**Kick-off: guided pneumatic cylinder for the catalogue**

Small machine builders and automation labs buy single units from our catalogue to push, lift or clamp between two end positions. They keep asking for a flat air cylinder that carries a tool directly, without a separate slide to stop the tool turning. We expect to sell 5,000 a year of this size.

**Work**
- Stroke 30 mm, at up to 600 mm/s.
- At 6 bar, at least 850 N pushing and 650 N pulling, before friction.
- Payload 3.75 kg on the tool face, often with the stroke horizontal.
- It must stop that payload itself at both ends, at full speed with 7 bar still on.
- The unloaded tool face may turn no more than 0.1 degree each way about the stroke.

**Room**
- Retracted, no more than 160 long, 110 wide and 42 mm high, tool face included.
- No more than 1.5 kg.

**Fits existing machines**
- Mounting on the centre line, two points 50 mm apart: M6 screws from above or M8 from below. On each side, four M5 threads on 50 x 20 mm.
- Tools: two M6 threads 75 mm apart in the tool face, and two M5 threads 75 mm apart on top.
- G1/8 air connections. Two hoses must be enough, connected from either long side.
- Our optional magnetic switches, 6.2 mm wide, must slide in and be held without brackets.

**Conditions**
- Indoors, on filtered air without oil; 7 bar at most, proof-tested at 10.5 bar.
- The machine builder provides guarding and the valve.

**Cost**
- Factory cost of 60 euros or less at this volume. Customers compare us with a plain cylinder plus a bought slide, so the guidance can't cost as much as that slide.

Layout, materials, processes and suppliers are open.

The designer's answer:

**Force in 42 mm of height**

850 N at 0.6 MPa needs 1,417 mm² of piston. One round piston would be 42.5 mm across, already more than the height allowed before it has a wall. Two pistons side by side need 30.0 mm each. I take 32, a common seal size: 2 x 804 x 0.6 = 965 N. Two of 25 would give only 589 N.

Two pistons also bring two rods, and two rods tied by a plate can't turn. The alternative, one piston between separate guide rods, fails on height and adds two shafts with their bearings. So the rods are the guides.

Rod diameter is a trade with the return force. At 16 mm, three quarters of the area remains and the pull is 724 N. At 20 mm it would be 588 N, too little. At 12 mm, an M8 thread in the rod's end would leave 2 mm of wall before any flats are cut. I keep 16.

The bores are 44 apart. That leaves a 12 mm web, through which the 6.9 mm mounting holes pass with about 2.5 mm of metal each side. Outside the bores, 11 mm of wall takes an Rp 1/8 thread, which accepts G1/8 fittings, drilled 9 deep. Width is 44 + 32 + 22 = 98. With 3 mm above and below the bores, height is 38.

**What the guides carry**

The payload weighs 37 N. Fully out, the tool face is 71.5 mm ahead of the first bearing, so each rod sees 18.4 x 71.5 = 1,320 N mm, or about 3 MPa in C45 that yields above 300. In bending, strength is no issue; play is.

Common ball bushings for a 16 mm shaft are 28 mm outside, which leaves 2 mm of cover in a 32 bore, and they cost far more than plain bushes. The cost target decides for wrapped bushes lined with PTFE, 16 x 18 x 20, two in line per rod. With their centres 20 apart and 81.5 from the front one to the tool face, that bush carries 18.4 x 101.5 / 20 = 93 N, or 0.3 MPa on 16 x 20 mm. At 0.6 m/s that makes 0.18 MPa m/s, about a tenth of what such a lining takes dry. The lining and grease for life suit air without oil.

Each pair sits in a long rod cover, located by its sleeve in the same honed bore as the piston. The sleeve is 31.97 in 32 H7. At mid tolerance I expect 0.043 of play there and 0.054 in the bushes: 0.097 / 44 gives 0.13 degree each way.

**Stopping 3.75 kg**

The moving parts add about 0.5 kg, so the energy is 4.26 x 0.6² / 2 = 0.77 J, with 1,126 N still pushing at 7 bar. Adjustable shock absorbers would do it, but they take room and money. I use a TPU ring at each end of each bore, 27 across and 4 thick. At 30 MPa and some 270 mm² of struck face, a pair has about 4 kN/mm. Then kx²/2 = E + Fx gives 0.96 mm of squeeze going out and 0.87 coming in. The metal bead that holds each ring lies 2 mm below the struck face. The hardest blow is 4 x 0.96 = 3.84 kN, about 1.9 kN per cover.

Along each bore this gives: recess 4, rod cover 48, bumper 4, piston 12, stroke 30, bumper 4, head cover 6, recess 4. That is 112 mm of body. The plate adds 16 and a gap of 14, so the length is 142 retracted.

**One hose for two bores**

A 4.5 mm passage runs from the port on one side, through both bores, to the port on the other. Two hoses on either side do the work, and the other pair is plugged. At 600 mm/s the air moves through it at 1,608 x 0.6 / 15.9 = 61 m/s.

The passages lie 1.9 mm ahead of the port axes; on the axis, the rear one would open onto the head covers' O-rings. The front passage opens into a 33 mm undercut in each bore. The piston seals stand at 32.7 when free, and go past it during assembly without touching an edge.

**Body and covers**

The body is extruded 6063-T6. In steel it alone would weigh about 1.6 kg. The die gives the feet, the bores (undersize) and two lipped switch grooves, which saves milling. Cross holes are drilled before boring, so boring takes off their burrs. The bores are honed to 32.03, hard anodised to 32 H7 and polished. At proof pressure the thinnest wall from a pressurised bore to the outside, at the undercuts, sees 1.05 x 16.5 / 2.5 = 7 MPa, and 6063-T6 yields at about 170.

Covers could be screwed on with a flange, but circlips need no threads and no extra height. Each cover has a flange in a 33 mm seat, then a cone into the bore. The fitted O-ring stands at 32.6, so it passes the circlip groove free and seals behind the cone. Covers and pistons are turned from 6061-T6 bar. Both pistons carry a ring magnet, so either groove can take a switch.

**Two rods, one plate**

If both rods were fixed hard in the plate, any error in pitch or length would bind them. Rod A has two flats in a 13 mm slot, and an M8 cap screw draws it onto the slot's floor. The flats stop it turning, and along the slot it finds the bores' pitch. Rod B slides through a plain bore and is locked last by an M10 set screw on a flat. At 10 N m that screw presses with roughly 7.5 kN and grips with 2 x 0.15 x 7.5 = 2.2 kN. At the hardest stop, plate and payload (3.9 kg) decelerate at (3,840 − 1,126) / 4.26 = 637 m/s², which puts about 1.25 kN on each rod. The M8 stud that joins a rod to its piston takes this pull too, on a relief of 6.2 mm; its fatigue under preload is still to be worked out.

The rods are C45, turned, ground to 15.94, hard chromed and polished. The plate is sawn from a second 6063-T6 extrusion that already has its 13 mm channel.

**Putting it together**

Pistons get seal, magnet and bumper, and are screwed to the rods with locking compound, which also seals the thread. Bushes are pressed into the rod covers and burnished in line. The rods go in from the front, followed by rod covers and circlips, then the head covers from the rear. The plate goes on; I tighten the cap screw, stroke by hand, then tighten the set screw. For new seals, the plate and circlips come off again. There is no wiring in the cylinder.

**Check against the brief**

- Stroke: met, 30 mm.
- Force before friction: met, 965 N out and 724 N in.
- Speed of 600 mm/s: to be tested with the customer's valve and hoses.
- Payload: met for the guides by calculation, with its weight acting at the tool face; a load that reaches further forward needs its own sum. Stopping it rests on the TPU's stiffness, the set screw's grip and the fatigue strength of the M8 studs, and is to be tested, as is bumper life.
- Turning, 0.1 degree: missed. Mid tolerance already gives 0.13. With every size at its loosest, (0.068 + 0.092) / 44 gives 0.21 degree. The sleeve and the bushes need closer fits, and every unit must be measured.
- Size: met, 142 x 98 x 38 mm.
- Mass: met by calculation, about 1.3 kg from the parts' volumes against 1.5; to be weighed.
- Mounting, tool threads and hoses from either side: met.
- Switches: met for fit, with a 6.6 mm groove under a 5.6 mm mouth. Switching is to be tested.
- Proof at 10.5 bar: to be tested, on every unit; the wall stress is low.
- Air without oil: provided for by grease and lined bushes; life to be tested.
- Cost: not costed. Extrusions, plain bushes, circlips and moulded bumpers serve it, but whether it stays within 60 euros, and the guidance below the price of a bought slide, must be worked out from suppliers' prices at 5,000 a year before release.

Two more weak spots remain. The gap between plate and body closes to 14 mm, which can trap a finger, so it relies on the machine's guard. The stroke can't be shortened as supplied; an M8 hole in the body's front takes a setting bolt.

design.py (build123d, millimetres) builds the pieces and their assembly, and ends with product, the parts list, where each made piece names the folder of its shop programs. Its other words: bodies: what moves as one, the first standing still; joins: how the copies of a body hold; joints: a tree, each at 0 in the pose drawn; stops: copies that meet at the end of a range; order: each copy with the way it comes from, and how far; show: about six seconds of the product at work; stands: false if it is held, hung or bolted down; mounted: what a wall, door or bench holds; carries: the load of its use; yearly: how many are made in a year; spec: the ratings, loads, sizes and flows of such a product; drives: what moves each axis; tools: tool points with their payload; tolerances: datums, sizes and fits that matter, by piece.

FILE: design.py
"""Dual-rod pneumatic cylinder, two bores of 32, stroke 30, with its rods fully out."""
import math

from build123d import *


# Working sizes
BORE, ROD_D, STROKE = 32, 16, 30
PITCH = 44  # between the two bores
BAR, BAR_MOST, BAR_PROOF = 6, 7, 10.5  # usual, highest and proof pressure
SIDES = (-1, 1)  # near and far

# Threads: major diameter, pitch, tap drill
M5, M6, M8, M10 = (5, 0.8, 4.2), (6, 1, 5), (8, 1.25, 6.8), (10, 1.5, 8.5)
PORT = (9.728, 0.907, 8.6)  # Rp 1/8 to ISO 7-1, for R1/8 and G1/8 fittings
POINT = 140  # the drills' point angle
BREAK = 0.3  # chamfer on edges and on the mouths of holes
LEAD_ANGLE = 30  # of every lead-in that a seal passes
LEAD = 0.5  # its height on the radius
LEAD_SLOPE = math.tan(math.radians(LEAD_ANGLE))
LEAD_L = LEAD / LEAD_SLOPE

# Body: x from the front face to the rear, z up from the mounting face
BODY_L, BODY_W, BODY_H = 112, 98, 38
AXIS_Z = BODY_H / 2
CORNER_R, DIE_R = 0.8, 0.4  # the extrusion's outer corners, and its smallest radius
FOOT_W, MIDDLE_FOOT_W, RELIEF_H = 7.5, 15, 4  # between its feet the underside follows the barrels
SWITCH_PITCH, SWITCH_MOUTH, SWITCH_W, SWITCH_DEPTH, SWITCH_LIP = 76, 5.6, 6.6, 4.5, 1.2  # the lips keep in a magnetic switch 6.2 wide
MOUNT_X = (30, 80)
MOUNT_D, MOUNT_CBORE_D, MOUNT_CBORE_L = 6.9, 11, 6.5  # for ISO 4762 M6 from above
MOUNT_THREAD_L = 12  # M8 from below
SIDE_HOLE_PITCH, SIDE_THREAD_L, SIDE_DRILL_L = 20, 7.5, 10  # M5; the far side repeats the near one
PORT_X = (56, 102)  # retract, extend
PORT_THREAD_L, PORT_DRILL_L = 7.5, 9
PASSAGE_D, PASSAGE_AHEAD = 4.5, 1.9  # from port to port through both bores, ahead of the ports' axes to clear the head covers' O-rings
UNDERCUT_L = 6  # round each bore at the retract passage, so that the piston seal goes by without touching its edges
STOP_RISE = 12.5  # above the axes: M8 for a stroke-setting bolt, which is not fitted
STOP_THREAD_L, STOP_DRILL_L = 17, 20
BORE_HONED_D = BORE + 0.03  # H7 once it has its 25 microns of hard anodising; polished to Ra 0.2
SEAT_D = BORE + 2 * LEAD  # the covers' seats and the undercuts: wider than a fitted O-ring (32.6) or piston seal (32.7)

# Circlip to DIN 472 for a bore of 33, and its groove
CLIP_T, CLIP_LUG, CLIP_B, CLIP_HOLE, CLIP_GAP = 1.2, 5.4, 3.3, 2.5, 6.6
CLIP_GROOVE_D, CLIP_GROOVE_W = 34.7, 1.3  # the same at the rear
COVER_SUNK = 4  # the air holds each cover on its circlip, this far inside the body
CLIP_FROM = COVER_SUNK - CLIP_T  # the groove's outer wall

# Covers: z from the outer face inward
COVER_FLANGE = 1.5  # lies between the circlip and the seat's cone
FLANGE_PLAY, HEAD_COVER_PLAY = 0.2, 0.1  # off the diameters of the seat and the bore
COVER_END_PLAY = 0.2  # to the seat's cone, so that the circlip always goes in
ROD_COVER_PLAY = 0.03  # a locating fit: with the bushes' play it sets how far the plate twists
ORING_BORE, ORING_CORD = 29, 1.5  # it passes the circlip groove free, and seals in the bore behind the cone
ORING_GROOVE_D, ORING_GROOVE_W = 29.6, 2  # 20% squeeze
ROD_COVER_L, ROD_COVER_ORING = 48, 6
WIPER_D, WIPER_L = 20, 1.5  # the opening round the wiper lip
ROD_SEAL_D, ROD_SEAL_L = 22, 4.5  # the seal's groove
LAND_D, LAND_L = 16.4, 1.5  # between seal and bushes
BUSH_D, BUSH_L = 18, 20
BUSH_SEAT_D = BUSH_D - 0.02  # the middle of P7: an aluminium seat gives, and closes the bush only as far as H7 does in steel
BUSH_LEAD_L, BUSH_LEAD_ANGLE, BUSH_END_L = 1, 20, 0.6  # lead-ins of the seat and of the bush
BUSH_SLOPE = math.tan(math.radians(BUSH_LEAD_ANGLE))
BUSH_AT = WIPER_L + ROD_SEAL_L + LAND_L
HEAD_COVER_T, HEAD_COVER_ORING = 6, 3.8  # leaves 2.8 to bear on the circlip: 27 MPa under the hardest blow

# Bumper, one at each end of each bore, of polyurethane 93 Shore A (30 MPa); a pair has 4 kN/mm. With the full payload at
# 600 mm/s (0.77 J) and 7 bar still pushing, it gives 1.0 going out and 0.85 coming in.
BUMPER_D, BUMPER_BORE, BUMPER_T = 27, 16.6, 4  # metal backs all of it
BUMPER_RECESS_D = 18.4  # takes the bead, which stays 2 under the struck face
AIR_GROOVES, AIR_GROOVE_W, AIR_GROOVE_DEPTH = 4, 2, 0.6  # let the air in behind it
SPIGOT_D, SPIGOT_L, BEAD_D, BEAD_L = 17, 1.3, 18, 0.7  # on piston and head cover: the bumper snaps over the bead
HUB_L = SPIGOT_L + BEAD_L
BLOW = 1920  # N, the most that one bumper passes on to its cover

# Piston: z from the bumper's seat to the rear; its hub stands ahead of that
PISTON_L, PISTON_D = 12, 31.4  # only its seal touches the bore
MAGNET_D, MAGNET_BORE, MAGNET_T, MAGNET_PLAY = 31, 28, 4, 0.2  # wider inside than the bumper is outside
MAGNET_AT = 0.8  # behind the bumper's seat
PISTON_GROOVE_D, PISTON_GROOVE_W, PISTON_GROOVE_AT = 24, 3.4, 8.3
PILOT_D, PILOT_L, PILOT_PLAY = 13, 2, 0.04  # in the hub: centres it on the rod
SPANNER_D, SPANNER_L, SPANNER_PITCH = 4.2, 4, 16  # holes for a face spanner with pins of 4

# Plate: x from its tool face to the rear, about the middle of that face
PLATE_T, PLATE_W, PLATE_H = 16, 96, 36
PLATE_GAP = 14  # to the body, retracted: a pinch point that the host machine guards
CHANNEL_W, CHANNEL_DEPTH = 13, 2  # along its rear face; its walls hold rod A by the flats
TOOL_PITCH = 75  # M6 through the tool face, M5 in the top edge
TOP_THREAD_L, TOP_DRILL_L = 8, 10.5
SCREW_HOLE_D, SCREW_CBORE_D, SCREW_CBORE_L = 9, 14, 9  # for ISO 4762 M8
ROD_A_RECESS, ROD_A_SLOT_L = 3.5, 22  # the channel is deepened to a slot, along which rod A finds the bores' pitch

# Rods: z from the front end to the rear
ROD_GROUND_D = ROD_D - 0.06  # f7 once it has its 20 microns of hard chrome; polished to Ra 0.2
ROD_B_SUNK = 1  # its end, behind the tool face
FLAT_L, FLAT_DEPTH = 7.4, 2  # sinks the set screw's point, so that 8 of its thread bear; the flanks are at 45 degrees
KEY_AF, KEY_L = CHANNEL_W - 0.1, 5  # rod A's two flats key it to the plate, and take a spanner of 13 on the bench
ROD_THREAD_L, ROD_DRILL_L = 16, 20  # M8 in rod A
STUD_L, STUD_RELIEF_D, STUD_RELIEF_L, STUD_CHAMFER = PISTON_L, 6.2, 2, 1  # M8 for the piston
NECK_L = PILOT_L + 0.5  # the piston seats on its end, clear of the shoulder

# Seals, screws, plug and label
PISTON_SEAL_W, PISTON_SEAL_WAIST = 3, 2.4
SEAL_SQUEEZE = 0.35  # each lip stands this far into what it seals on
LIP_L, LIP_W = 2, 1  # the rod seal's U-cup
CAP_HEAD_D, CAP_HEAD_H, CAP_KEY, CAP_SOCKET = 13, 8, 6, 4.4  # ISO 4762 M8
SET_KEY, SET_SOCKET, SET_POINT_D = 5, 3.9, 7  # ISO 4026 M10
SOCKET_SINK = 1.3  # the countersink of a hexagon socket, as a multiple of its key
CAP_SCREW_L, SET_SCREW_L, SCREW_CHAMFER = 16, 10, 0.6
PLUG_L, PLUG_KEY, PLUG_SOCKET, PLUG_SUNK = 5, 5, 3, 0.5  # in the far ports
LABEL_L, LABEL_W, LABEL_T, LABEL_R, LABEL_X = 13, 20, 0.1, 0.5, 9  # the film, left blank

# Places along x
PLATE_X = -(PLATE_GAP + STROKE + PLATE_T)
ROD_A_X, ROD_B_X = PLATE_X + PLATE_T - ROD_A_RECESS, PLATE_X + ROD_B_SUNK
PISTON_X = COVER_SUNK + ROD_COVER_L + BUMPER_T
SHOULDER_X = PISTON_X - HUB_L + PILOT_L - NECK_L  # of the rods
HEAD_COVER_X = BODY_L - COVER_SUNK
ROD_A_L, ROD_B_L = SHOULDER_X - ROD_A_X, SHOULDER_X - ROD_B_X  # to the shoulder
SEAT_L = COVER_SUNK + COVER_FLANGE + COVER_END_PLAY
PASSAGE_X = tuple(x - PASSAGE_AHEAD for x in PORT_X)
UNDERCUT_X = PASSAGE_X[0]
FLAT_AT = PLATE_T / 2 - ROD_B_SUNK

BASE = (Align.CENTER, Align.CENTER, Align.MIN)
TOP = (Align.CENTER, Align.CENTER, Align.MAX)


def point_length(d):
    """How far a drill's point runs ahead of its full diameter."""
    return d / 2 / math.tan(math.radians(POINT / 2))


def half_section(*corners):
    """A sketch to revolve about z, from its (radius, z) corners."""
    with BuildSketch(Plane.XZ, mode=Mode.PRIVATE) as half:
        Polygon(*corners, align=None)
    return half.sketch


def turned(*corners):
    section = half_section(*corners)
    with BuildPart() as solid:
        revolve(section, Axis.Z)
    return solid.part


def rims(builder, *places):
    """The round edges at these (diameter, z)."""
    return [edge for edge in builder.edges().filter_by(GeomType.CIRCLE)
            if any(math.dist((2 * edge.radius, edge.arc_center.Z), place) < 0.001 for place in places)]


def groove_section(d, width, at):
    """An outside groove of floor diameter d, centred on z = at."""
    return half_section((d / 2, at - width / 2), (SEAT_D, at - width / 2), (SEAT_D, at + width / 2), (d / 2, at + width / 2))


def plain_hole(d, depth):
    """The room of a flat-bottomed hole with a chamfered mouth, from z = 0 down."""
    return turned((0, 0), (0, -depth), (d / 2, -depth), (d / 2, -BREAK), (d / 2 + BREAK, 0))


def tapped_hole(thread, length, drilled, flat=False):
    """The room of a blind tapped hole with a chamfered mouth, from z = 0 down."""
    r, core = thread[0] / 2, thread[2] / 2
    tip = drilled + (0 if flat else point_length(thread[2]))
    return turned((0, 0), (0, -tip), (core, -drilled), (core, -length), (r, -length), (r, -BREAK), (r + BREAK, 0))


def cover_seat():
    """The room of a cover's seat, from z = 0 down: lead-in, circlip groove and the cone that leads the seals into the bore."""
    r, groove, inner_wall = SEAT_D / 2, CLIP_GROOVE_D / 2, CLIP_FROM + CLIP_GROOVE_W
    return turned((0, 0), (0, -SEAT_L - LEAD_L), (BORE / 2, -SEAT_L - LEAD_L), (r, -SEAT_L),
                  (r, -inner_wall), (groove, -inner_wall), (groove, -CLIP_FROM), (r, -CLIP_FROM),
                  (r, -LEAD_L), (r + LEAD, 0))


def bore_undercut():
    """The room of an undercut in the bore, about z = 0, with a lead-in on each side."""
    floor, mouth = UNDERCUT_L / 2, UNDERCUT_L / 2 + LEAD_L
    return turned((0, -mouth), (BORE / 2, -mouth), (SEAT_D / 2, -floor), (SEAT_D / 2, floor), (BORE / 2, mouth), (0, mouth))


def cover_section(length, play):
    """A cover's outside: flange, cone, and the sleeve that enters the bore. The outer edge stays square, for the circlip."""
    flange, sleeve = (SEAT_D - FLANGE_PLAY) / 2, (BORE - play) / 2
    return half_section((0, 0), (flange, 0), (flange, COVER_FLANGE), (sleeve, COVER_FLANGE + (flange - sleeve) / LEAD_SLOPE),
                        (sleeve, length - LEAD_L), (sleeve - LEAD, length), (0, length))


def bumper_hub():
    """The spigot and bead that keep a bumper, standing on z = 0."""
    with BuildPart() as hub:
        Cylinder(SPIGOT_D / 2, SPIGOT_L, align=BASE)
        with Locations((0, 0, SPIGOT_L)):
            Cylinder(BEAD_D / 2, BEAD_L, align=BASE)
        chamfer(rims(hub, (BEAD_D, HUB_L)), BREAK)
    return hub.part


def facing(at, outward):
    """A place on a face, with z pointing out of it."""
    return Location(Plane(at, z_dir=outward))


def body_section(bore):
    """The body's extrusion, across its width and up from the mounting face."""
    axes = [(side * PITCH / 2, AXIS_Z) for side in SIDES]
    relief_w = BODY_W / 2 - FOOT_W - MIDDLE_FOOT_W / 2
    with BuildSketch() as reliefs:
        with Locations(*[(side * (MIDDLE_FOOT_W + relief_w) / 2, 0) for side in SIDES]):
            Rectangle(relief_w, 2 * RELIEF_H)
        with Locations(*axes):
            Circle(AXIS_Z, mode=Mode.SUBTRACT)  # the barrels
    with BuildSketch() as section:
        Rectangle(BODY_W, BODY_H, align=(Align.CENTER, Align.MIN))
        add(reliefs.sketch, mode=Mode.SUBTRACT)
        fillet(section.vertices().filter_by(lambda v: abs(abs(v.X) - PITCH / 2) > 1), CORNER_R)
        with Locations(*[(side * SWITCH_PITCH / 2, BODY_H - SWITCH_DEPTH) for side in SIDES]):
            Rectangle(SWITCH_MOUTH, SWITCH_DEPTH, align=(Align.CENTER, Align.MIN), mode=Mode.SUBTRACT)
            with Locations((0, (SWITCH_DEPTH - SWITCH_LIP) / 2)):
                RectangleRounded(SWITCH_W, SWITCH_DEPTH - SWITCH_LIP, DIE_R, mode=Mode.SUBTRACT)
        fillet(section.vertices().group_by(Axis.Y)[-1].filter_by(lambda v: abs(abs(v.X) - SWITCH_PITCH / 2) < SWITCH_MOUTH), DIE_R)
        with Locations(*axes):
            Circle(bore / 2, mode=Mode.SUBTRACT)
    return section.sketch


def make_body():
    seat, undercut = cover_seat(), bore_undercut()
    port = tapped_hole(PORT, PORT_THREAD_L, PORT_DRILL_L, flat=True)
    side_hole = tapped_hole(M5, SIDE_THREAD_L, SIDE_DRILL_L)
    stop_hole = tapped_hole(M8, STOP_THREAD_L, STOP_DRILL_L)
    counterbore, mount_thread = plain_hole(MOUNT_CBORE_D, MOUNT_CBORE_L), plain_hole(M8[0], MOUNT_THREAD_L)
    profile = Plane.YZ * body_section(BORE_HONED_D)
    with BuildPart() as body:
        extrude(profile, BODY_L, dir=(1, 0, 0))
        # seats of the rod covers and head covers
        with Locations(*[facing((x, side * PITCH / 2, AXIS_Z), (out, 0, 0)) for x, out in ((0, -1), (BODY_L, 1)) for side in SIDES]):
            add(seat, mode=Mode.SUBTRACT)
        # undercuts, into which the retract passage opens
        with Locations(*[facing((UNDERCUT_X, side * PITCH / 2, AXIS_Z), (1, 0, 0)) for side in SIDES]):
            add(undercut, mode=Mode.SUBTRACT)
        # ports, and the passages that join them to both bores
        with Locations(*[facing((x, side * BODY_W / 2, AXIS_Z), (0, side, 0)) for x in PORT_X for side in SIDES]):
            add(port, mode=Mode.SUBTRACT)
        with Locations(*[facing((x, 0, AXIS_Z), (0, 1, 0)) for x in PASSAGE_X]):
            Cylinder(PASSAGE_D / 2, BODY_W - 2 * PORT_THREAD_L, mode=Mode.SUBTRACT)
        # mounting holes in the sides
        with Locations(*[facing((x, side * BODY_W / 2, AXIS_Z + row * SIDE_HOLE_PITCH / 2), (0, side, 0)) for x in MOUNT_X for side in SIDES for row in (-1, 1)]):
            add(side_hole, mode=Mode.SUBTRACT)
        # mounting holes through the web
        with Locations(*[(x, 0, BODY_H) for x in MOUNT_X]):
            Hole(MOUNT_D / 2)
            add(counterbore, mode=Mode.SUBTRACT)
        with Locations(*[facing((x, 0, 0), (0, 0, -1)) for x in MOUNT_X]):
            add(mount_thread, mode=Mode.SUBTRACT)
        # stop bolt hole
        with Locations(facing((0, 0, AXIS_Z + STOP_RISE), (-1, 0, 0))):
            add(stop_hole, mode=Mode.SUBTRACT)
    return body.part


def plate_section():
    """The plate's extrusion, from the tool face to the rear and about its mid height."""
    with BuildSketch() as section:
        Rectangle(PLATE_T, PLATE_H, align=(Align.MIN, Align.CENTER))
        with Locations((PLATE_T, 0)):
            Rectangle(2 * CHANNEL_DEPTH, CHANNEL_W, mode=Mode.SUBTRACT)
        fillet(section.vertices(), DIE_R)
    return section.sketch


def make_plate():
    rod_bore = plain_hole(ROD_D, PLATE_T / 2)
    counterbore, top_hole = plain_hole(SCREW_CBORE_D, SCREW_CBORE_L), tapped_hole(M5, TOP_THREAD_L, TOP_DRILL_L)
    tool_hole, set_screw_hole = plain_hole(M6[0], PLATE_T / 2), plain_hole(M10[0], PLATE_H / 2)
    profile = Plane.XZ * plate_section()
    with BuildPart() as plate:
        extrude(profile, PLATE_W / 2, both=True)
        # rod A: a slot behind, the cap screw's head in front
        with BuildSketch(Plane.YZ.offset(PLATE_T)):
            with Locations((-PITCH / 2, 0)):
                SlotOverall(ROD_A_SLOT_L, CHANNEL_W)
        extrude(amount=-ROD_A_RECESS, mode=Mode.SUBTRACT)
        with Locations(facing((0, -PITCH / 2, 0), (-1, 0, 0))):
            Hole(SCREW_HOLE_D / 2)
            add(counterbore, mode=Mode.SUBTRACT)
        # rod B: a through bore, and the set screw's thread down into it
        with Locations(facing((0, PITCH / 2, 0), (-1, 0, 0)), facing((PLATE_T, PITCH / 2, 0), (1, 0, 0))):
            add(rod_bore, mode=Mode.SUBTRACT)
        with Locations((PLATE_T / 2, PITCH / 2, PLATE_H / 2)):
            add(set_screw_hole, mode=Mode.SUBTRACT)
        # threads for the tool
        with Locations(*[facing((x, side * TOOL_PITCH / 2, 0), (out, 0, 0)) for x, out in ((0, -1), (PLATE_T - CHANNEL_DEPTH, 1)) for side in SIDES]):
            add(tool_hole, mode=Mode.SUBTRACT)
        with Locations(*[(PLATE_T / 2, side * TOOL_PITCH / 2, PLATE_H / 2) for side in SIDES]):
            add(top_hole, mode=Mode.SUBTRACT)
    return plate.part


def rod_blank(length):
    """What both rods share; length is that to the shoulder."""
    r, neck, seat = ROD_GROUND_D / 2, PILOT_D - PILOT_PLAY, length + NECK_L
    shaft = half_section((0, 0), (r - LEAD, 0), (r, LEAD_L), (r, length), (0, length))
    relief = groove_section(STUD_RELIEF_D, STUD_RELIEF_L, seat + STUD_RELIEF_L / 2)
    with BuildPart() as rod:
        revolve(shaft, Axis.Z)  # with a lead-in for the rod seal
        with Locations((0, 0, length)):
            Cylinder(neck / 2, NECK_L, align=BASE)  # the piston's pilot
            Cylinder(M8[0] / 2, NECK_L + STUD_L, align=BASE)
        revolve(relief, Axis.Z, mode=Mode.SUBTRACT)
        chamfer(rims(rod, (ROD_GROUND_D, length), (neck, seat)), BREAK)
        chamfer(rims(rod, (M8[0], seat + STUD_L)), STUD_CHAMFER)
    return rod.part


def make_rod_a():
    blank, screw_hole = rod_blank(ROD_A_L), tapped_hole(M8, ROD_THREAD_L, ROD_DRILL_L)
    flat, outside = KEY_AF / 2, ROD_D / 2
    with BuildPart() as rod:
        add(blank)
        with Locations(facing((0, 0, 0), (0, 0, -1))):
            add(screw_hole, mode=Mode.SUBTRACT)
        # the flats, with a lead-in for the slot and a run-out that the rod seal rides over
        with BuildSketch(Plane.YZ):
            Polygon((flat - BREAK, 0), (outside, 0), (outside, KEY_L + (outside - flat) / LEAD_SLOPE), (flat, KEY_L), (flat, BREAK / LEAD_SLOPE), align=None)
            mirror(about=Plane.YZ)
        extrude(amount=outside, both=True, mode=Mode.SUBTRACT)
    return rod.part


def make_rod_b():
    blank = rod_blank(ROD_B_L)
    with BuildPart() as rod:
        add(blank)
        with BuildSketch(Plane((0, ROD_GROUND_D / 2, FLAT_AT), x_dir=(0, 0, 1), z_dir=(1, 0, 0))):
            Trapezoid(FLAT_L + 4 * FLAT_DEPTH, 2 * FLAT_DEPTH, 45)
        extrude(amount=ROD_D / 2, both=True, mode=Mode.SUBTRACT)
    return rod.part


def make_piston():
    r, nose, front = PISTON_D / 2, MAGNET_BORE - MAGNET_PLAY, MAGNET_AT + MAGNET_T
    lands = half_section((0, front), (r, front), (r, PISTON_L - LEAD_L), (r - LEAD, PISTON_L), (0, PISTON_L))
    groove, hub = groove_section(PISTON_GROOVE_D, PISTON_GROOVE_W, PISTON_GROOVE_AT), bumper_hub()
    pin_hole = turned((0, 0), (0, -SPANNER_L - point_length(SPANNER_D)), (SPANNER_D / 2, -SPANNER_L), (SPANNER_D / 2, 0))
    with BuildPart() as piston:
        revolve(lands, Axis.Z)
        Cylinder(nose / 2, front, align=BASE)  # backs the bumper and carries the magnet
        with Locations(facing((0, 0, 0), (0, 0, -1))):
            add(hub)
        revolve(groove, Axis.Z, mode=Mode.SUBTRACT)
        with Locations(facing((0, 0, -HUB_L), (0, 0, -1))):
            CounterBoreHole(M8[0] / 2, PILOT_D / 2, PILOT_L)
        chamfer(rims(piston, (nose, 0), (PILOT_D, -HUB_L), (M8[0], PILOT_L - HUB_L), (PISTON_D, front), (M8[0], PISTON_L)), BREAK)
        with Locations(*[(side * SPANNER_PITCH / 2, 0, PISTON_L) for side in SIDES]):
            add(pin_hole, mode=Mode.SUBTRACT)
    return piston.part


def make_rod_cover():
    outside = cover_section(ROD_COVER_L, ROD_COVER_PLAY)
    groove = groove_section(ORING_GROOVE_D, ORING_GROOVE_W, ROD_COVER_ORING)
    with BuildPart() as cover:
        revolve(outside, Axis.Z)
        revolve(groove, Axis.Z, mode=Mode.SUBTRACT)
        with Locations((0, 0, ROD_COVER_L)):
            CounterBoreHole(LAND_D / 2, BUSH_SEAT_D / 2, ROD_COVER_L - BUSH_AT)  # the bushes' seat
            Cone(BUSH_SEAT_D / 2, BUSH_SEAT_D / 2 + BUSH_LEAD_L * BUSH_SLOPE, BUSH_LEAD_L, align=TOP, mode=Mode.SUBTRACT)
        Cylinder(WIPER_D / 2, WIPER_L, align=BASE, mode=Mode.SUBTRACT)
        with Locations((0, 0, WIPER_L)):
            Cylinder(ROD_SEAL_D / 2, ROD_SEAL_L, align=BASE, mode=Mode.SUBTRACT)
        chamfer(rims(cover, (WIPER_D, 0)), BREAK)
    return cover.part


def make_head_cover():
    disc, hub = cover_section(HEAD_COVER_T, HEAD_COVER_PLAY), bumper_hub()
    groove = groove_section(ORING_GROOVE_D, ORING_GROOVE_W, HEAD_COVER_ORING)
    with BuildPart() as cover:
        revolve(disc, Axis.Z)
        revolve(groove, Axis.Z, mode=Mode.SUBTRACT)
        with Locations((0, 0, HEAD_COVER_T)):
            add(hub)
    return cover.part


def make_bumper():
    """Its back lies on z = 0; the grooved face is struck."""
    with BuildPart() as bumper:
        Cylinder(BUMPER_D / 2, BUMPER_T, align=BASE)
        with Locations((0, 0, BUMPER_T)):
            CounterBoreHole(BUMPER_BORE / 2, BUMPER_RECESS_D / 2, BUMPER_T - SPIGOT_L)
        with BuildSketch(Plane.XY.offset(BUMPER_T)):
            with PolarLocations(BUMPER_D / 2, AIR_GROOVES, start_angle=45):
                Rectangle(BUMPER_D - SPIGOT_D, AIR_GROOVE_W)
        extrude(amount=-AIR_GROOVE_DEPTH, mode=Mode.SUBTRACT)
    return bumper.part


def make_label():
    with BuildPart() as label:
        with BuildSketch():
            RectangleRounded(LABEL_L, LABEL_W, LABEL_R)
        extrude(amount=LABEL_T)
    return label.part


# Bought parts

def make_rod_seal():
    """Wiper lip in the cover's opening, U-cup behind it, open toward the air; z as on the rod cover."""
    rod, outer, wiper = ROD_D / 2, ROD_SEAL_D / 2, WIPER_D / 2
    end = WIPER_L + ROD_SEAL_L - BREAK
    root, edge = end - LIP_L, end - LIP_L / 3
    return turned((rod - BREAK, -BREAK), (rod + LIP_W, -BREAK), (wiper, BREAK), (wiper, WIPER_L), (outer, WIPER_L),
                  (outer, root), (outer + SEAL_SQUEEZE, edge), (outer, end), (outer - LIP_W, end), ((rod + outer) / 2, root),
                  (rod + LIP_W, end), (rod, end), (rod - SEAL_SQUEEZE, edge), (rod + BREAK, root), (rod + BREAK, WIPER_L))


def make_piston_seal():
    """A waisted ring with a round crown, about z = 0."""
    inner, outer = PISTON_GROOVE_D / 2, BORE / 2
    with BuildPart() as seal:
        with BuildSketch(Plane.XZ):
            with Locations(((inner + outer) / 2, 0)):
                SlotOverall(outer - inner + 2 * SEAL_SQUEEZE, PISTON_SEAL_W)
                with GridLocations(0, 2 * PISTON_SEAL_WAIST, 1, 2):
                    Circle(PISTON_SEAL_WAIST / 2, mode=Mode.SUBTRACT)
        revolve(axis=Axis.Z)
    return seal.part


def make_o_ring():
    with BuildPart() as ring:
        Torus((ORING_BORE + ORING_CORD) / 2, ORING_CORD / 2)
    return ring.part


def make_bush():
    with BuildPart() as bush:
        Cylinder(BUSH_D / 2, BUSH_L, align=BASE)
        chamfer(bush.edges().filter_by(GeomType.CIRCLE), BUSH_END_L, BUSH_END_L * BUSH_SLOPE, reference=bush.faces().filter_by(GeomType.CYLINDER)[0])
        Hole(ROD_D / 2)
        chamfer(rims(bush, (ROD_D, 0), (ROD_D, BUSH_L)), 0.2)
        with Locations((BUSH_D / 2, 0, 0)):
            Box(BUSH_D, 0.2, BUSH_L, align=BASE, mode=Mode.SUBTRACT)  # the strip's joint, out of the loaded side
    return bush.part


def make_magnet():
    with BuildPart() as magnet:
        Cylinder(MAGNET_D / 2, MAGNET_T, align=BASE)
        Hole(MAGNET_BORE / 2)
        chamfer(magnet.edges().filter_by(GeomType.CIRCLE), BREAK)
    return magnet.part


def make_circlip():
    """Sprung into its groove, with the gap at -y."""
    outer = CLIP_GROOVE_D / 2
    reach, across = outer - CLIP_LUG + CLIP_HOLE, CLIP_GAP / 2 + CLIP_HOLE
    turn = math.asin(across / reach)
    with BuildPart() as ring:
        with BuildSketch() as flat:
            Circle(outer + CLIP_B)
            with Locations((0, -0.2 * CLIP_B)):
                Circle(outer - 0.8 * CLIP_B, mode=Mode.SUBTRACT)  # the ring thins toward its lugs
            with Locations(Rot(0, 0, math.degrees(turn))):
                with Locations((-CLIP_GAP / 4, -outer)):
                    Rectangle(2 * CLIP_HOLE + CLIP_GAP / 2, 2 * CLIP_LUG)
            mirror(about=Plane.YZ)
            Circle(outer, mode=Mode.INTERSECT)
            Rectangle(CLIP_GAP, 2 * outer, align=(Align.CENTER, Align.MAX), mode=Mode.SUBTRACT)
            fillet(flat.vertices(), 0.2 * CLIP_B)
            with Locations(*[(side * across, -reach * math.cos(turn)) for side in SIDES]):
                Circle(CLIP_HOLE / 2, mode=Mode.SUBTRACT)  # for the pliers
        extrude(amount=CLIP_T)
    return ring.part


def make_cap_screw():
    with BuildPart() as screw:
        Cylinder(CAP_HEAD_D / 2, CAP_HEAD_H, align=BASE)
        Cylinder(M8[0] / 2, CAP_SCREW_L, align=TOP)
        chamfer(rims(screw, (CAP_HEAD_D, CAP_HEAD_H), (M8[0], -CAP_SCREW_L)), SCREW_CHAMFER)
        with BuildSketch(Plane.XY.offset(CAP_HEAD_H)):
            RegularPolygon(CAP_KEY / 2, 6, major_radius=False)
        extrude(amount=-CAP_SOCKET, mode=Mode.SUBTRACT)
        with Locations((0, 0, CAP_HEAD_H)):
            CounterSinkHole(CAP_KEY / 4, SOCKET_SINK * CAP_KEY / 2, CAP_SOCKET, POINT)
    return screw.part


def make_set_screw():
    with BuildPart() as screw:
        Cylinder(M10[0] / 2, SET_SCREW_L, align=TOP)
        chamfer(rims(screw, (M10[0], -SET_SCREW_L)), (M10[0] - SET_POINT_D) / 2)
        with BuildSketch():
            RegularPolygon(SET_KEY / 2, 6, major_radius=False)
        extrude(amount=-SET_SOCKET, mode=Mode.SUBTRACT)
        CounterSinkHole(SET_KEY / 4, SOCKET_SINK * SET_KEY / 2, SET_SOCKET, POINT)
    return screw.part


def make_plug():
    """R1/8, taper 1:16, with its outer end on z = 0."""
    with BuildPart() as plug:
        Cone(PORT[0] / 2 - PLUG_L / 64, PORT[0] / 2 + PLUG_L / 64, PLUG_L, align=TOP)
        chamfer(plug.edges().filter_by(GeomType.CIRCLE), SCREW_CHAMFER)
        with BuildSketch():
            RegularPolygon(PLUG_KEY / 2, 6, major_radius=False)
        extrude(amount=-PLUG_SOCKET, mode=Mode.SUBTRACT)
    return plug.part


def on_axis(x, side, way=1):
    """A place on one bore's axis, with z toward the rear (way = 1) or the front, and y up."""
    return Location(Plane((x, side * PITCH / 2, AXIS_Z), x_dir=(0, way, 0), z_dir=(way, 0, 0)))


if __name__ == "__main__":
    rod_cover, head_cover, piston, bumper = make_rod_cover(), make_head_cover(), make_piston(), make_bumper()
    rod_seal, piston_seal, o_ring = make_rod_seal(), make_piston_seal(), make_o_ring()
    bush, magnet, circlip, plug = make_bush(), make_magnet(), make_circlip(), make_plug()
    assembly = Compound(children=[
        Location((0, 0, 0)) * make_body(),  # Body-1
        Location((LABEL_X, 0, BODY_H)) * make_label(),  # Label-1
        *[facing((x, BODY_W / 2 - PLUG_SUNK, AXIS_Z), (0, 1, 0)) * plug for x in PORT_X],  # Port plug
        *[on_axis(COVER_SUNK, side) * rod_cover for side in SIDES],  # Rod cover
        *[on_axis(COVER_SUNK, side) * rod_seal for side in SIDES],  # Rod seal
        *[on_axis(COVER_SUNK + BUSH_AT + row * BUSH_L, side) * bush for row in (0, 1) for side in SIDES],  # Bush
        *[on_axis(COVER_SUNK + ROD_COVER_ORING, side) * o_ring for side in SIDES],  # O-ring
        *[on_axis(COVER_SUNK, side, -1) * circlip for side in SIDES],  # Circlip
        *[on_axis(HEAD_COVER_X, side, -1) * head_cover for side in SIDES],  # Head cover
        *[on_axis(HEAD_COVER_X - HEAD_COVER_ORING, side) * o_ring for side in SIDES],  # O-ring
        *[on_axis(HEAD_COVER_X, side) * circlip for side in SIDES],  # Circlip
        on_axis(ROD_A_X, -1) * make_rod_a(),  # Rod A-1
        on_axis(ROD_B_X, 1) * make_rod_b(),  # Rod B-1
        *[on_axis(PISTON_X, side) * piston for side in SIDES],  # Piston
        *[on_axis(PISTON_X + PISTON_GROOVE_AT, side) * piston_seal for side in SIDES],  # Piston seal
        *[on_axis(PISTON_X + MAGNET_AT, side) * magnet for side in SIDES],  # Magnet
        *[on_axis(PISTON_X, side, -1) * bumper for side in SIDES],  # Bumper
        *[on_axis(HEAD_COVER_X - HEAD_COVER_T, side, -1) * bumper for side in SIDES],  # Bumper
        Location((PLATE_X, 0, AXIS_Z)) * make_plate(),  # Plate-1
        on_axis(PLATE_X + SCREW_CBORE_L, -1, -1) * make_cap_screw(),  # Cap screw-1
        Location((PLATE_X + PLATE_T / 2, PITCH / 2, AXIS_Z + ROD_GROUND_D / 2 - FLAT_DEPTH + SET_SCREW_L)) * make_set_screw(),  # Set screw-1
    ])

FRONT, REAR, ABOVE, FAR = [-1, 0, 0], [1, 0, 0], [0, 0, 1], [0, 1, 0]
PUSH_AREA = 2 * math.pi / 4 * BORE ** 2  # mm2; the rods take a quarter of it on the way in
RODS = {1: "Rod A-1", 2: "Rod B-1"}


def thread(size, male, start, end):
    return {"male": male, "d": size[0], "pitch": size[1], "from": [0, 0, start], "to": [0, 0, end]}


def stud(length):
    return thread(M8, True, length + NECK_L + STUD_RELIEF_L, length + NECK_L + STUD_L)


def groups(n):
    """What is put together on the bench for bore n."""
    # Bores, rods, seals and O-rings get lithium grease NLGI 2, for life.
    # Once pressed in, each pair of bushes is sized last: a burnishing mandrel goes through both and leaves 16.00 at least.
    # Seals and O-rings are stretched or folded into their grooves, not pushed straight
    return [
        {"group": f"piston {n}", "steps": [
            {"put": [f"Piston-{n}"]},
            {"put": [f"Piston seal-{n}"], "from": REAR, "travel": 15},
            {"put": [f"Magnet-{n}"], "from": FRONT, "travel": 15},
            {"put": [f"Bumper-{n}"], "from": FRONT, "travel": 10}]},
        {"group": f"rod {n}", "steps": [
            {"put": [RODS[n]]},
            {"put": [f"@piston {n}"], "from": REAR, "travel": 25}]},
        {"group": f"rod cover {n}", "steps": [
            {"put": [f"Rod cover-{n}"]},
            {"put": [f"Bush-{n}"], "from": REAR, "travel": 50},
            {"put": [f"Bush-{n + 2}"], "from": REAR, "travel": 30},
            {"put": [f"Rod seal-{n}"], "from": FRONT, "travel": 15},
            {"put": [f"O-ring-{n}"], "from": REAR, "travel": 50}]},
        {"group": f"head cover {n}", "steps": [
            {"put": [f"Head cover-{n}"]},
            {"put": [f"Bumper-{n + 2}"], "from": FRONT, "travel": 10},
            {"put": [f"O-ring-{n + 2}"], "from": FRONT, "travel": 15}]}]


# Supply: air at 0.5 to 7 bar from the host's 5/2 valve, whose dump valve is the emergency stop. The near rear port extends
# (965 N at 6 bar), the near front port retracts (724 N). There are no electrics: the magnets are for switches in the top grooves.
product = {
    "name": "Dual-rod pneumatic cylinder 32 x 30",
    "yearly": 5000,
    "pieces": {
        "Body": {"folder": "body", "material": "aluminium 6063-T6", "finish": "anodised aluminium"},
        "Plate": {"folder": "plate", "material": "aluminium 6063-T6", "finish": "anodised aluminium"},
        "Rod A": {"folder": "rod_a", "material": "steel C45", "finish": "chrome", "threads": [stud(ROD_A_L), thread(M8, False, 0, ROD_THREAD_L)]},
        "Rod B": {"folder": "rod_b", "material": "steel C45", "finish": "chrome", "threads": [stud(ROD_B_L)]},
        "Piston": {"folder": "piston", "material": "aluminium 6061-T6", "finish": "anodised aluminium", "threads": [thread(M8, False, PILOT_L - HUB_L, PISTON_L)]},
        "Rod cover": {"folder": "rod_cover", "material": "aluminium 6061-T6", "finish": "anodised aluminium"},
        "Head cover": {"folder": "head_cover", "material": "aluminium 6061-T6", "finish": "anodised aluminium"},
        "Bumper": {"folder": "bumper", "material": "TPU", "finish": "#e0d49a plastic"},
        "Label": {"folder": "label", "material": "PET", "finish": "#8fb39a plastic"},
        "Rod seal": {"bought": "pneumatic rod seal with wiper lip 16 x 22 x 6, NBR u-cup, 10 bar", "material": "rubber NBR", "finish": "black rubber", "grams": 1},
        "Piston seal": {"bought": "pneumatic piston seal 32 x 24 x 3, double-acting, NBR, 10 bar", "material": "rubber NBR", "finish": "black rubber", "grams": 1.2},
        "O-ring": {"bought": f"ORING {ORING_BORE}x{ORING_CORD}", "material": "rubber NBR", "finish": "black rubber"},
        "Bush": {"bought": "wrapped composite bush 16 x 18 x 20", "material": "mild steel strip with sintered bronze and PTFE lining", "finish": "tin-plated steel", "grams": 8},
        "Magnet": {"bought": "ring magnet 31 x 28 x 4, magnetised along, bonded neodymium", "material": "neodymium magnet", "finish": "dark grey paint", "grams": 3.3},
        "Circlip": {"bought": "bore circlip DIN 472 33 x 1.2, groove 34.7 x 1.3", "material": "spring steel", "finish": "blackened spring steel", "grams": 2.4},
        "Cap screw": {"bought": f"ISO4762 M8x{CAP_SCREW_L}", "finish": "nickel"},
        "Set screw": {"bought": f"ISO4026 M10x{SET_SCREW_L}", "finish": "nickel"},
        "Port plug": {"bought": "short taper screw plug R1/8 x 5, steel, hexagon socket 5, with thread sealant", "material": "mild steel S235", "finish": "nickel", "grams": 2.3,
                      "threads": [{**thread(PORT, True, 0, -PLUG_L), "taper": "1:16"}]},
    },
    "tolerances": {"Rod cover": {"features": [*[{"at": [(BORE - ROD_COVER_PLAY) / 2, 0, z], "size": "js7"} for z in (ROD_COVER_ORING / 2, ROD_COVER_L / 2)],
                                              {"at": [BUSH_SEAT_D / 2, 0, ROD_COVER_L / 2], "size": "JS7"}]}},
    "bodies": {
        "body": ["Body-1"],
        "slide": ["Plate-1", "Rod A-1", "Rod B-1", "Cap screw-1", "Set screw-1",
                  *[f"{piece}-{n}" for piece in ("Piston", "Piston seal", "Magnet", "Bumper") for n in RODS]],
    },
    "joins": [
        ["Label-1", "Body-1", "glue"],
        *[[f"Magnet-{n}", f"Piston-{n}", "glue"] for n in RODS],  # epoxy, against the piston's shoulder
        *[[f"Piston-{n}", rod, "glue"] for n, rod in RODS.items()],  # screwed on at 8 N m, the rod held by its flats; locking compound seals the thread
        ["Cap screw-1", "Rod A-1", "glue"],  # 10 N m against the flats in the slot, with locking compound that a key undoes
        ["Set screw-1", "Plate-1", "glue"],  # 10 N m: 7 to 9 kN on a thread that yields at 17, and a grip of 2.2 kN against blows of 1.2; the same compound
        *[[f"Bumper-{n}", f"Piston-{n}", "snap"] for n in RODS],
        *[[f"Bumper-{n + 2}", f"Head cover-{n}", "snap"] for n in RODS],
        *[[f"Bush-{n + row}", f"Rod cover-{n}", "press"] for n in RODS for row in (0, 2)],  # sold oversize, drawn at its nominal size
        *[[f"Circlip-{n + end}", "Body-1", "snap"] for n in RODS for end in (0, 2)],  # closed with pliers, it springs into its groove
    ],
    "joints": [{"name": "stroke", "type": "slide", "on": "body", "moves": "slide", "at": [0, 0, AXIS_Z], "axis": FRONT, "range": [-STROKE, 0]}],
    # Both bores stop together. With no stop bolt fitted, the stroke cannot be shortened.
    "stops": [{"joint": "stroke", "at": 0, "between": ["Bumper-1", "Rod cover-1"]},
              {"joint": "stroke", "at": -STROKE, "between": ["Piston-1", "Bumper-3"]}],
    # Both pistons drive. The forces are those of the way out, a quarter less on the way in
    "drives": [{"joint": "stroke", "by": ["Body-1", "Piston-1"], "rated": round(PUSH_AREA * BAR / 10), "peak": round(PUSH_AREA * BAR_MOST / 10), "speed": 600, "brake": False}],
    "tools": [{"on": "Plate-1", "at": [PLATE_X, 0, AXIS_Z], "payload_kg": 3.75}],
    "carries": [{"on": ["Plate-1"], "newtons": 37}],
    "stands": False,
    "mounted": ["Body-1"],
    "order": [
        *groups(1), *groups(2),
        {"put": ["Body-1"]},
        *[{"put": [f"@rod {n}"], "from": FRONT, "travel": 80} for n in RODS],
        *[{"put": [f"@rod cover {n}"], "from": FRONT, "travel": 120} for n in RODS],
        {"put": ["Circlip-1", "Circlip-2"], "from": FRONT, "travel": 70},
        *[{"put": [f"@head cover {n}"], "from": REAR, "travel": 20} for n in RODS],
        {"put": ["Circlip-3", "Circlip-4"], "from": REAR, "travel": 15},
        {"put": ["Plate-1"], "from": FRONT, "travel": 25},
        {"put": ["Cap screw-1"], "from": FRONT, "travel": 30},
        {"put": ["Set screw-1"], "from": ABOVE, "travel": 20},
        {"put": ["Port plug-1", "Port plug-2"], "from": FAR, "travel": 15},
        {"put": ["Label-1"], "from": ABOVE, "travel": 10},
    ],
    "show": [{"move": {"stroke": to}, "seconds": seconds} for seconds in (1.5, 0.8, 0.7) for to in (-STROKE, 0)],
    "spec": {
        "size": [BODY_L - PLATE_X, BODY_W, BODY_H],
        "grams": 1200,
        "mates": [["Body-1", "G1/8"], ["Body-1", "M8"], ["Body-1", "M5"], ["Plate-1", "M6"]],  # the ports are Rp 1/8, of the same sizes as G1/8
        "loads": [{"in": "Body-1", "bar": BAR_PROOF}, {"on": "Plate-1", "newtons": round(PUSH_AREA * BAR_MOST / 10), "way": REAR, "at": [PLATE_X, 0, AXIS_Z]},
                  {"on": "Rod cover-1", "newtons": BLOW, "way": FRONT}, {"on": "Head cover-1", "newtons": BLOW, "way": REAR}],
        "flows": [{"of": "air", "bar": BAR_MOST, "in": [x, 2 - BODY_W / 2, AXIS_Z], "out": [x, BODY_W / 2 - PORT_DRILL_L + 1, AXIS_Z], "bore": (BORE - BUMPER_D) / 2} for x in PORT_X],
    },
}
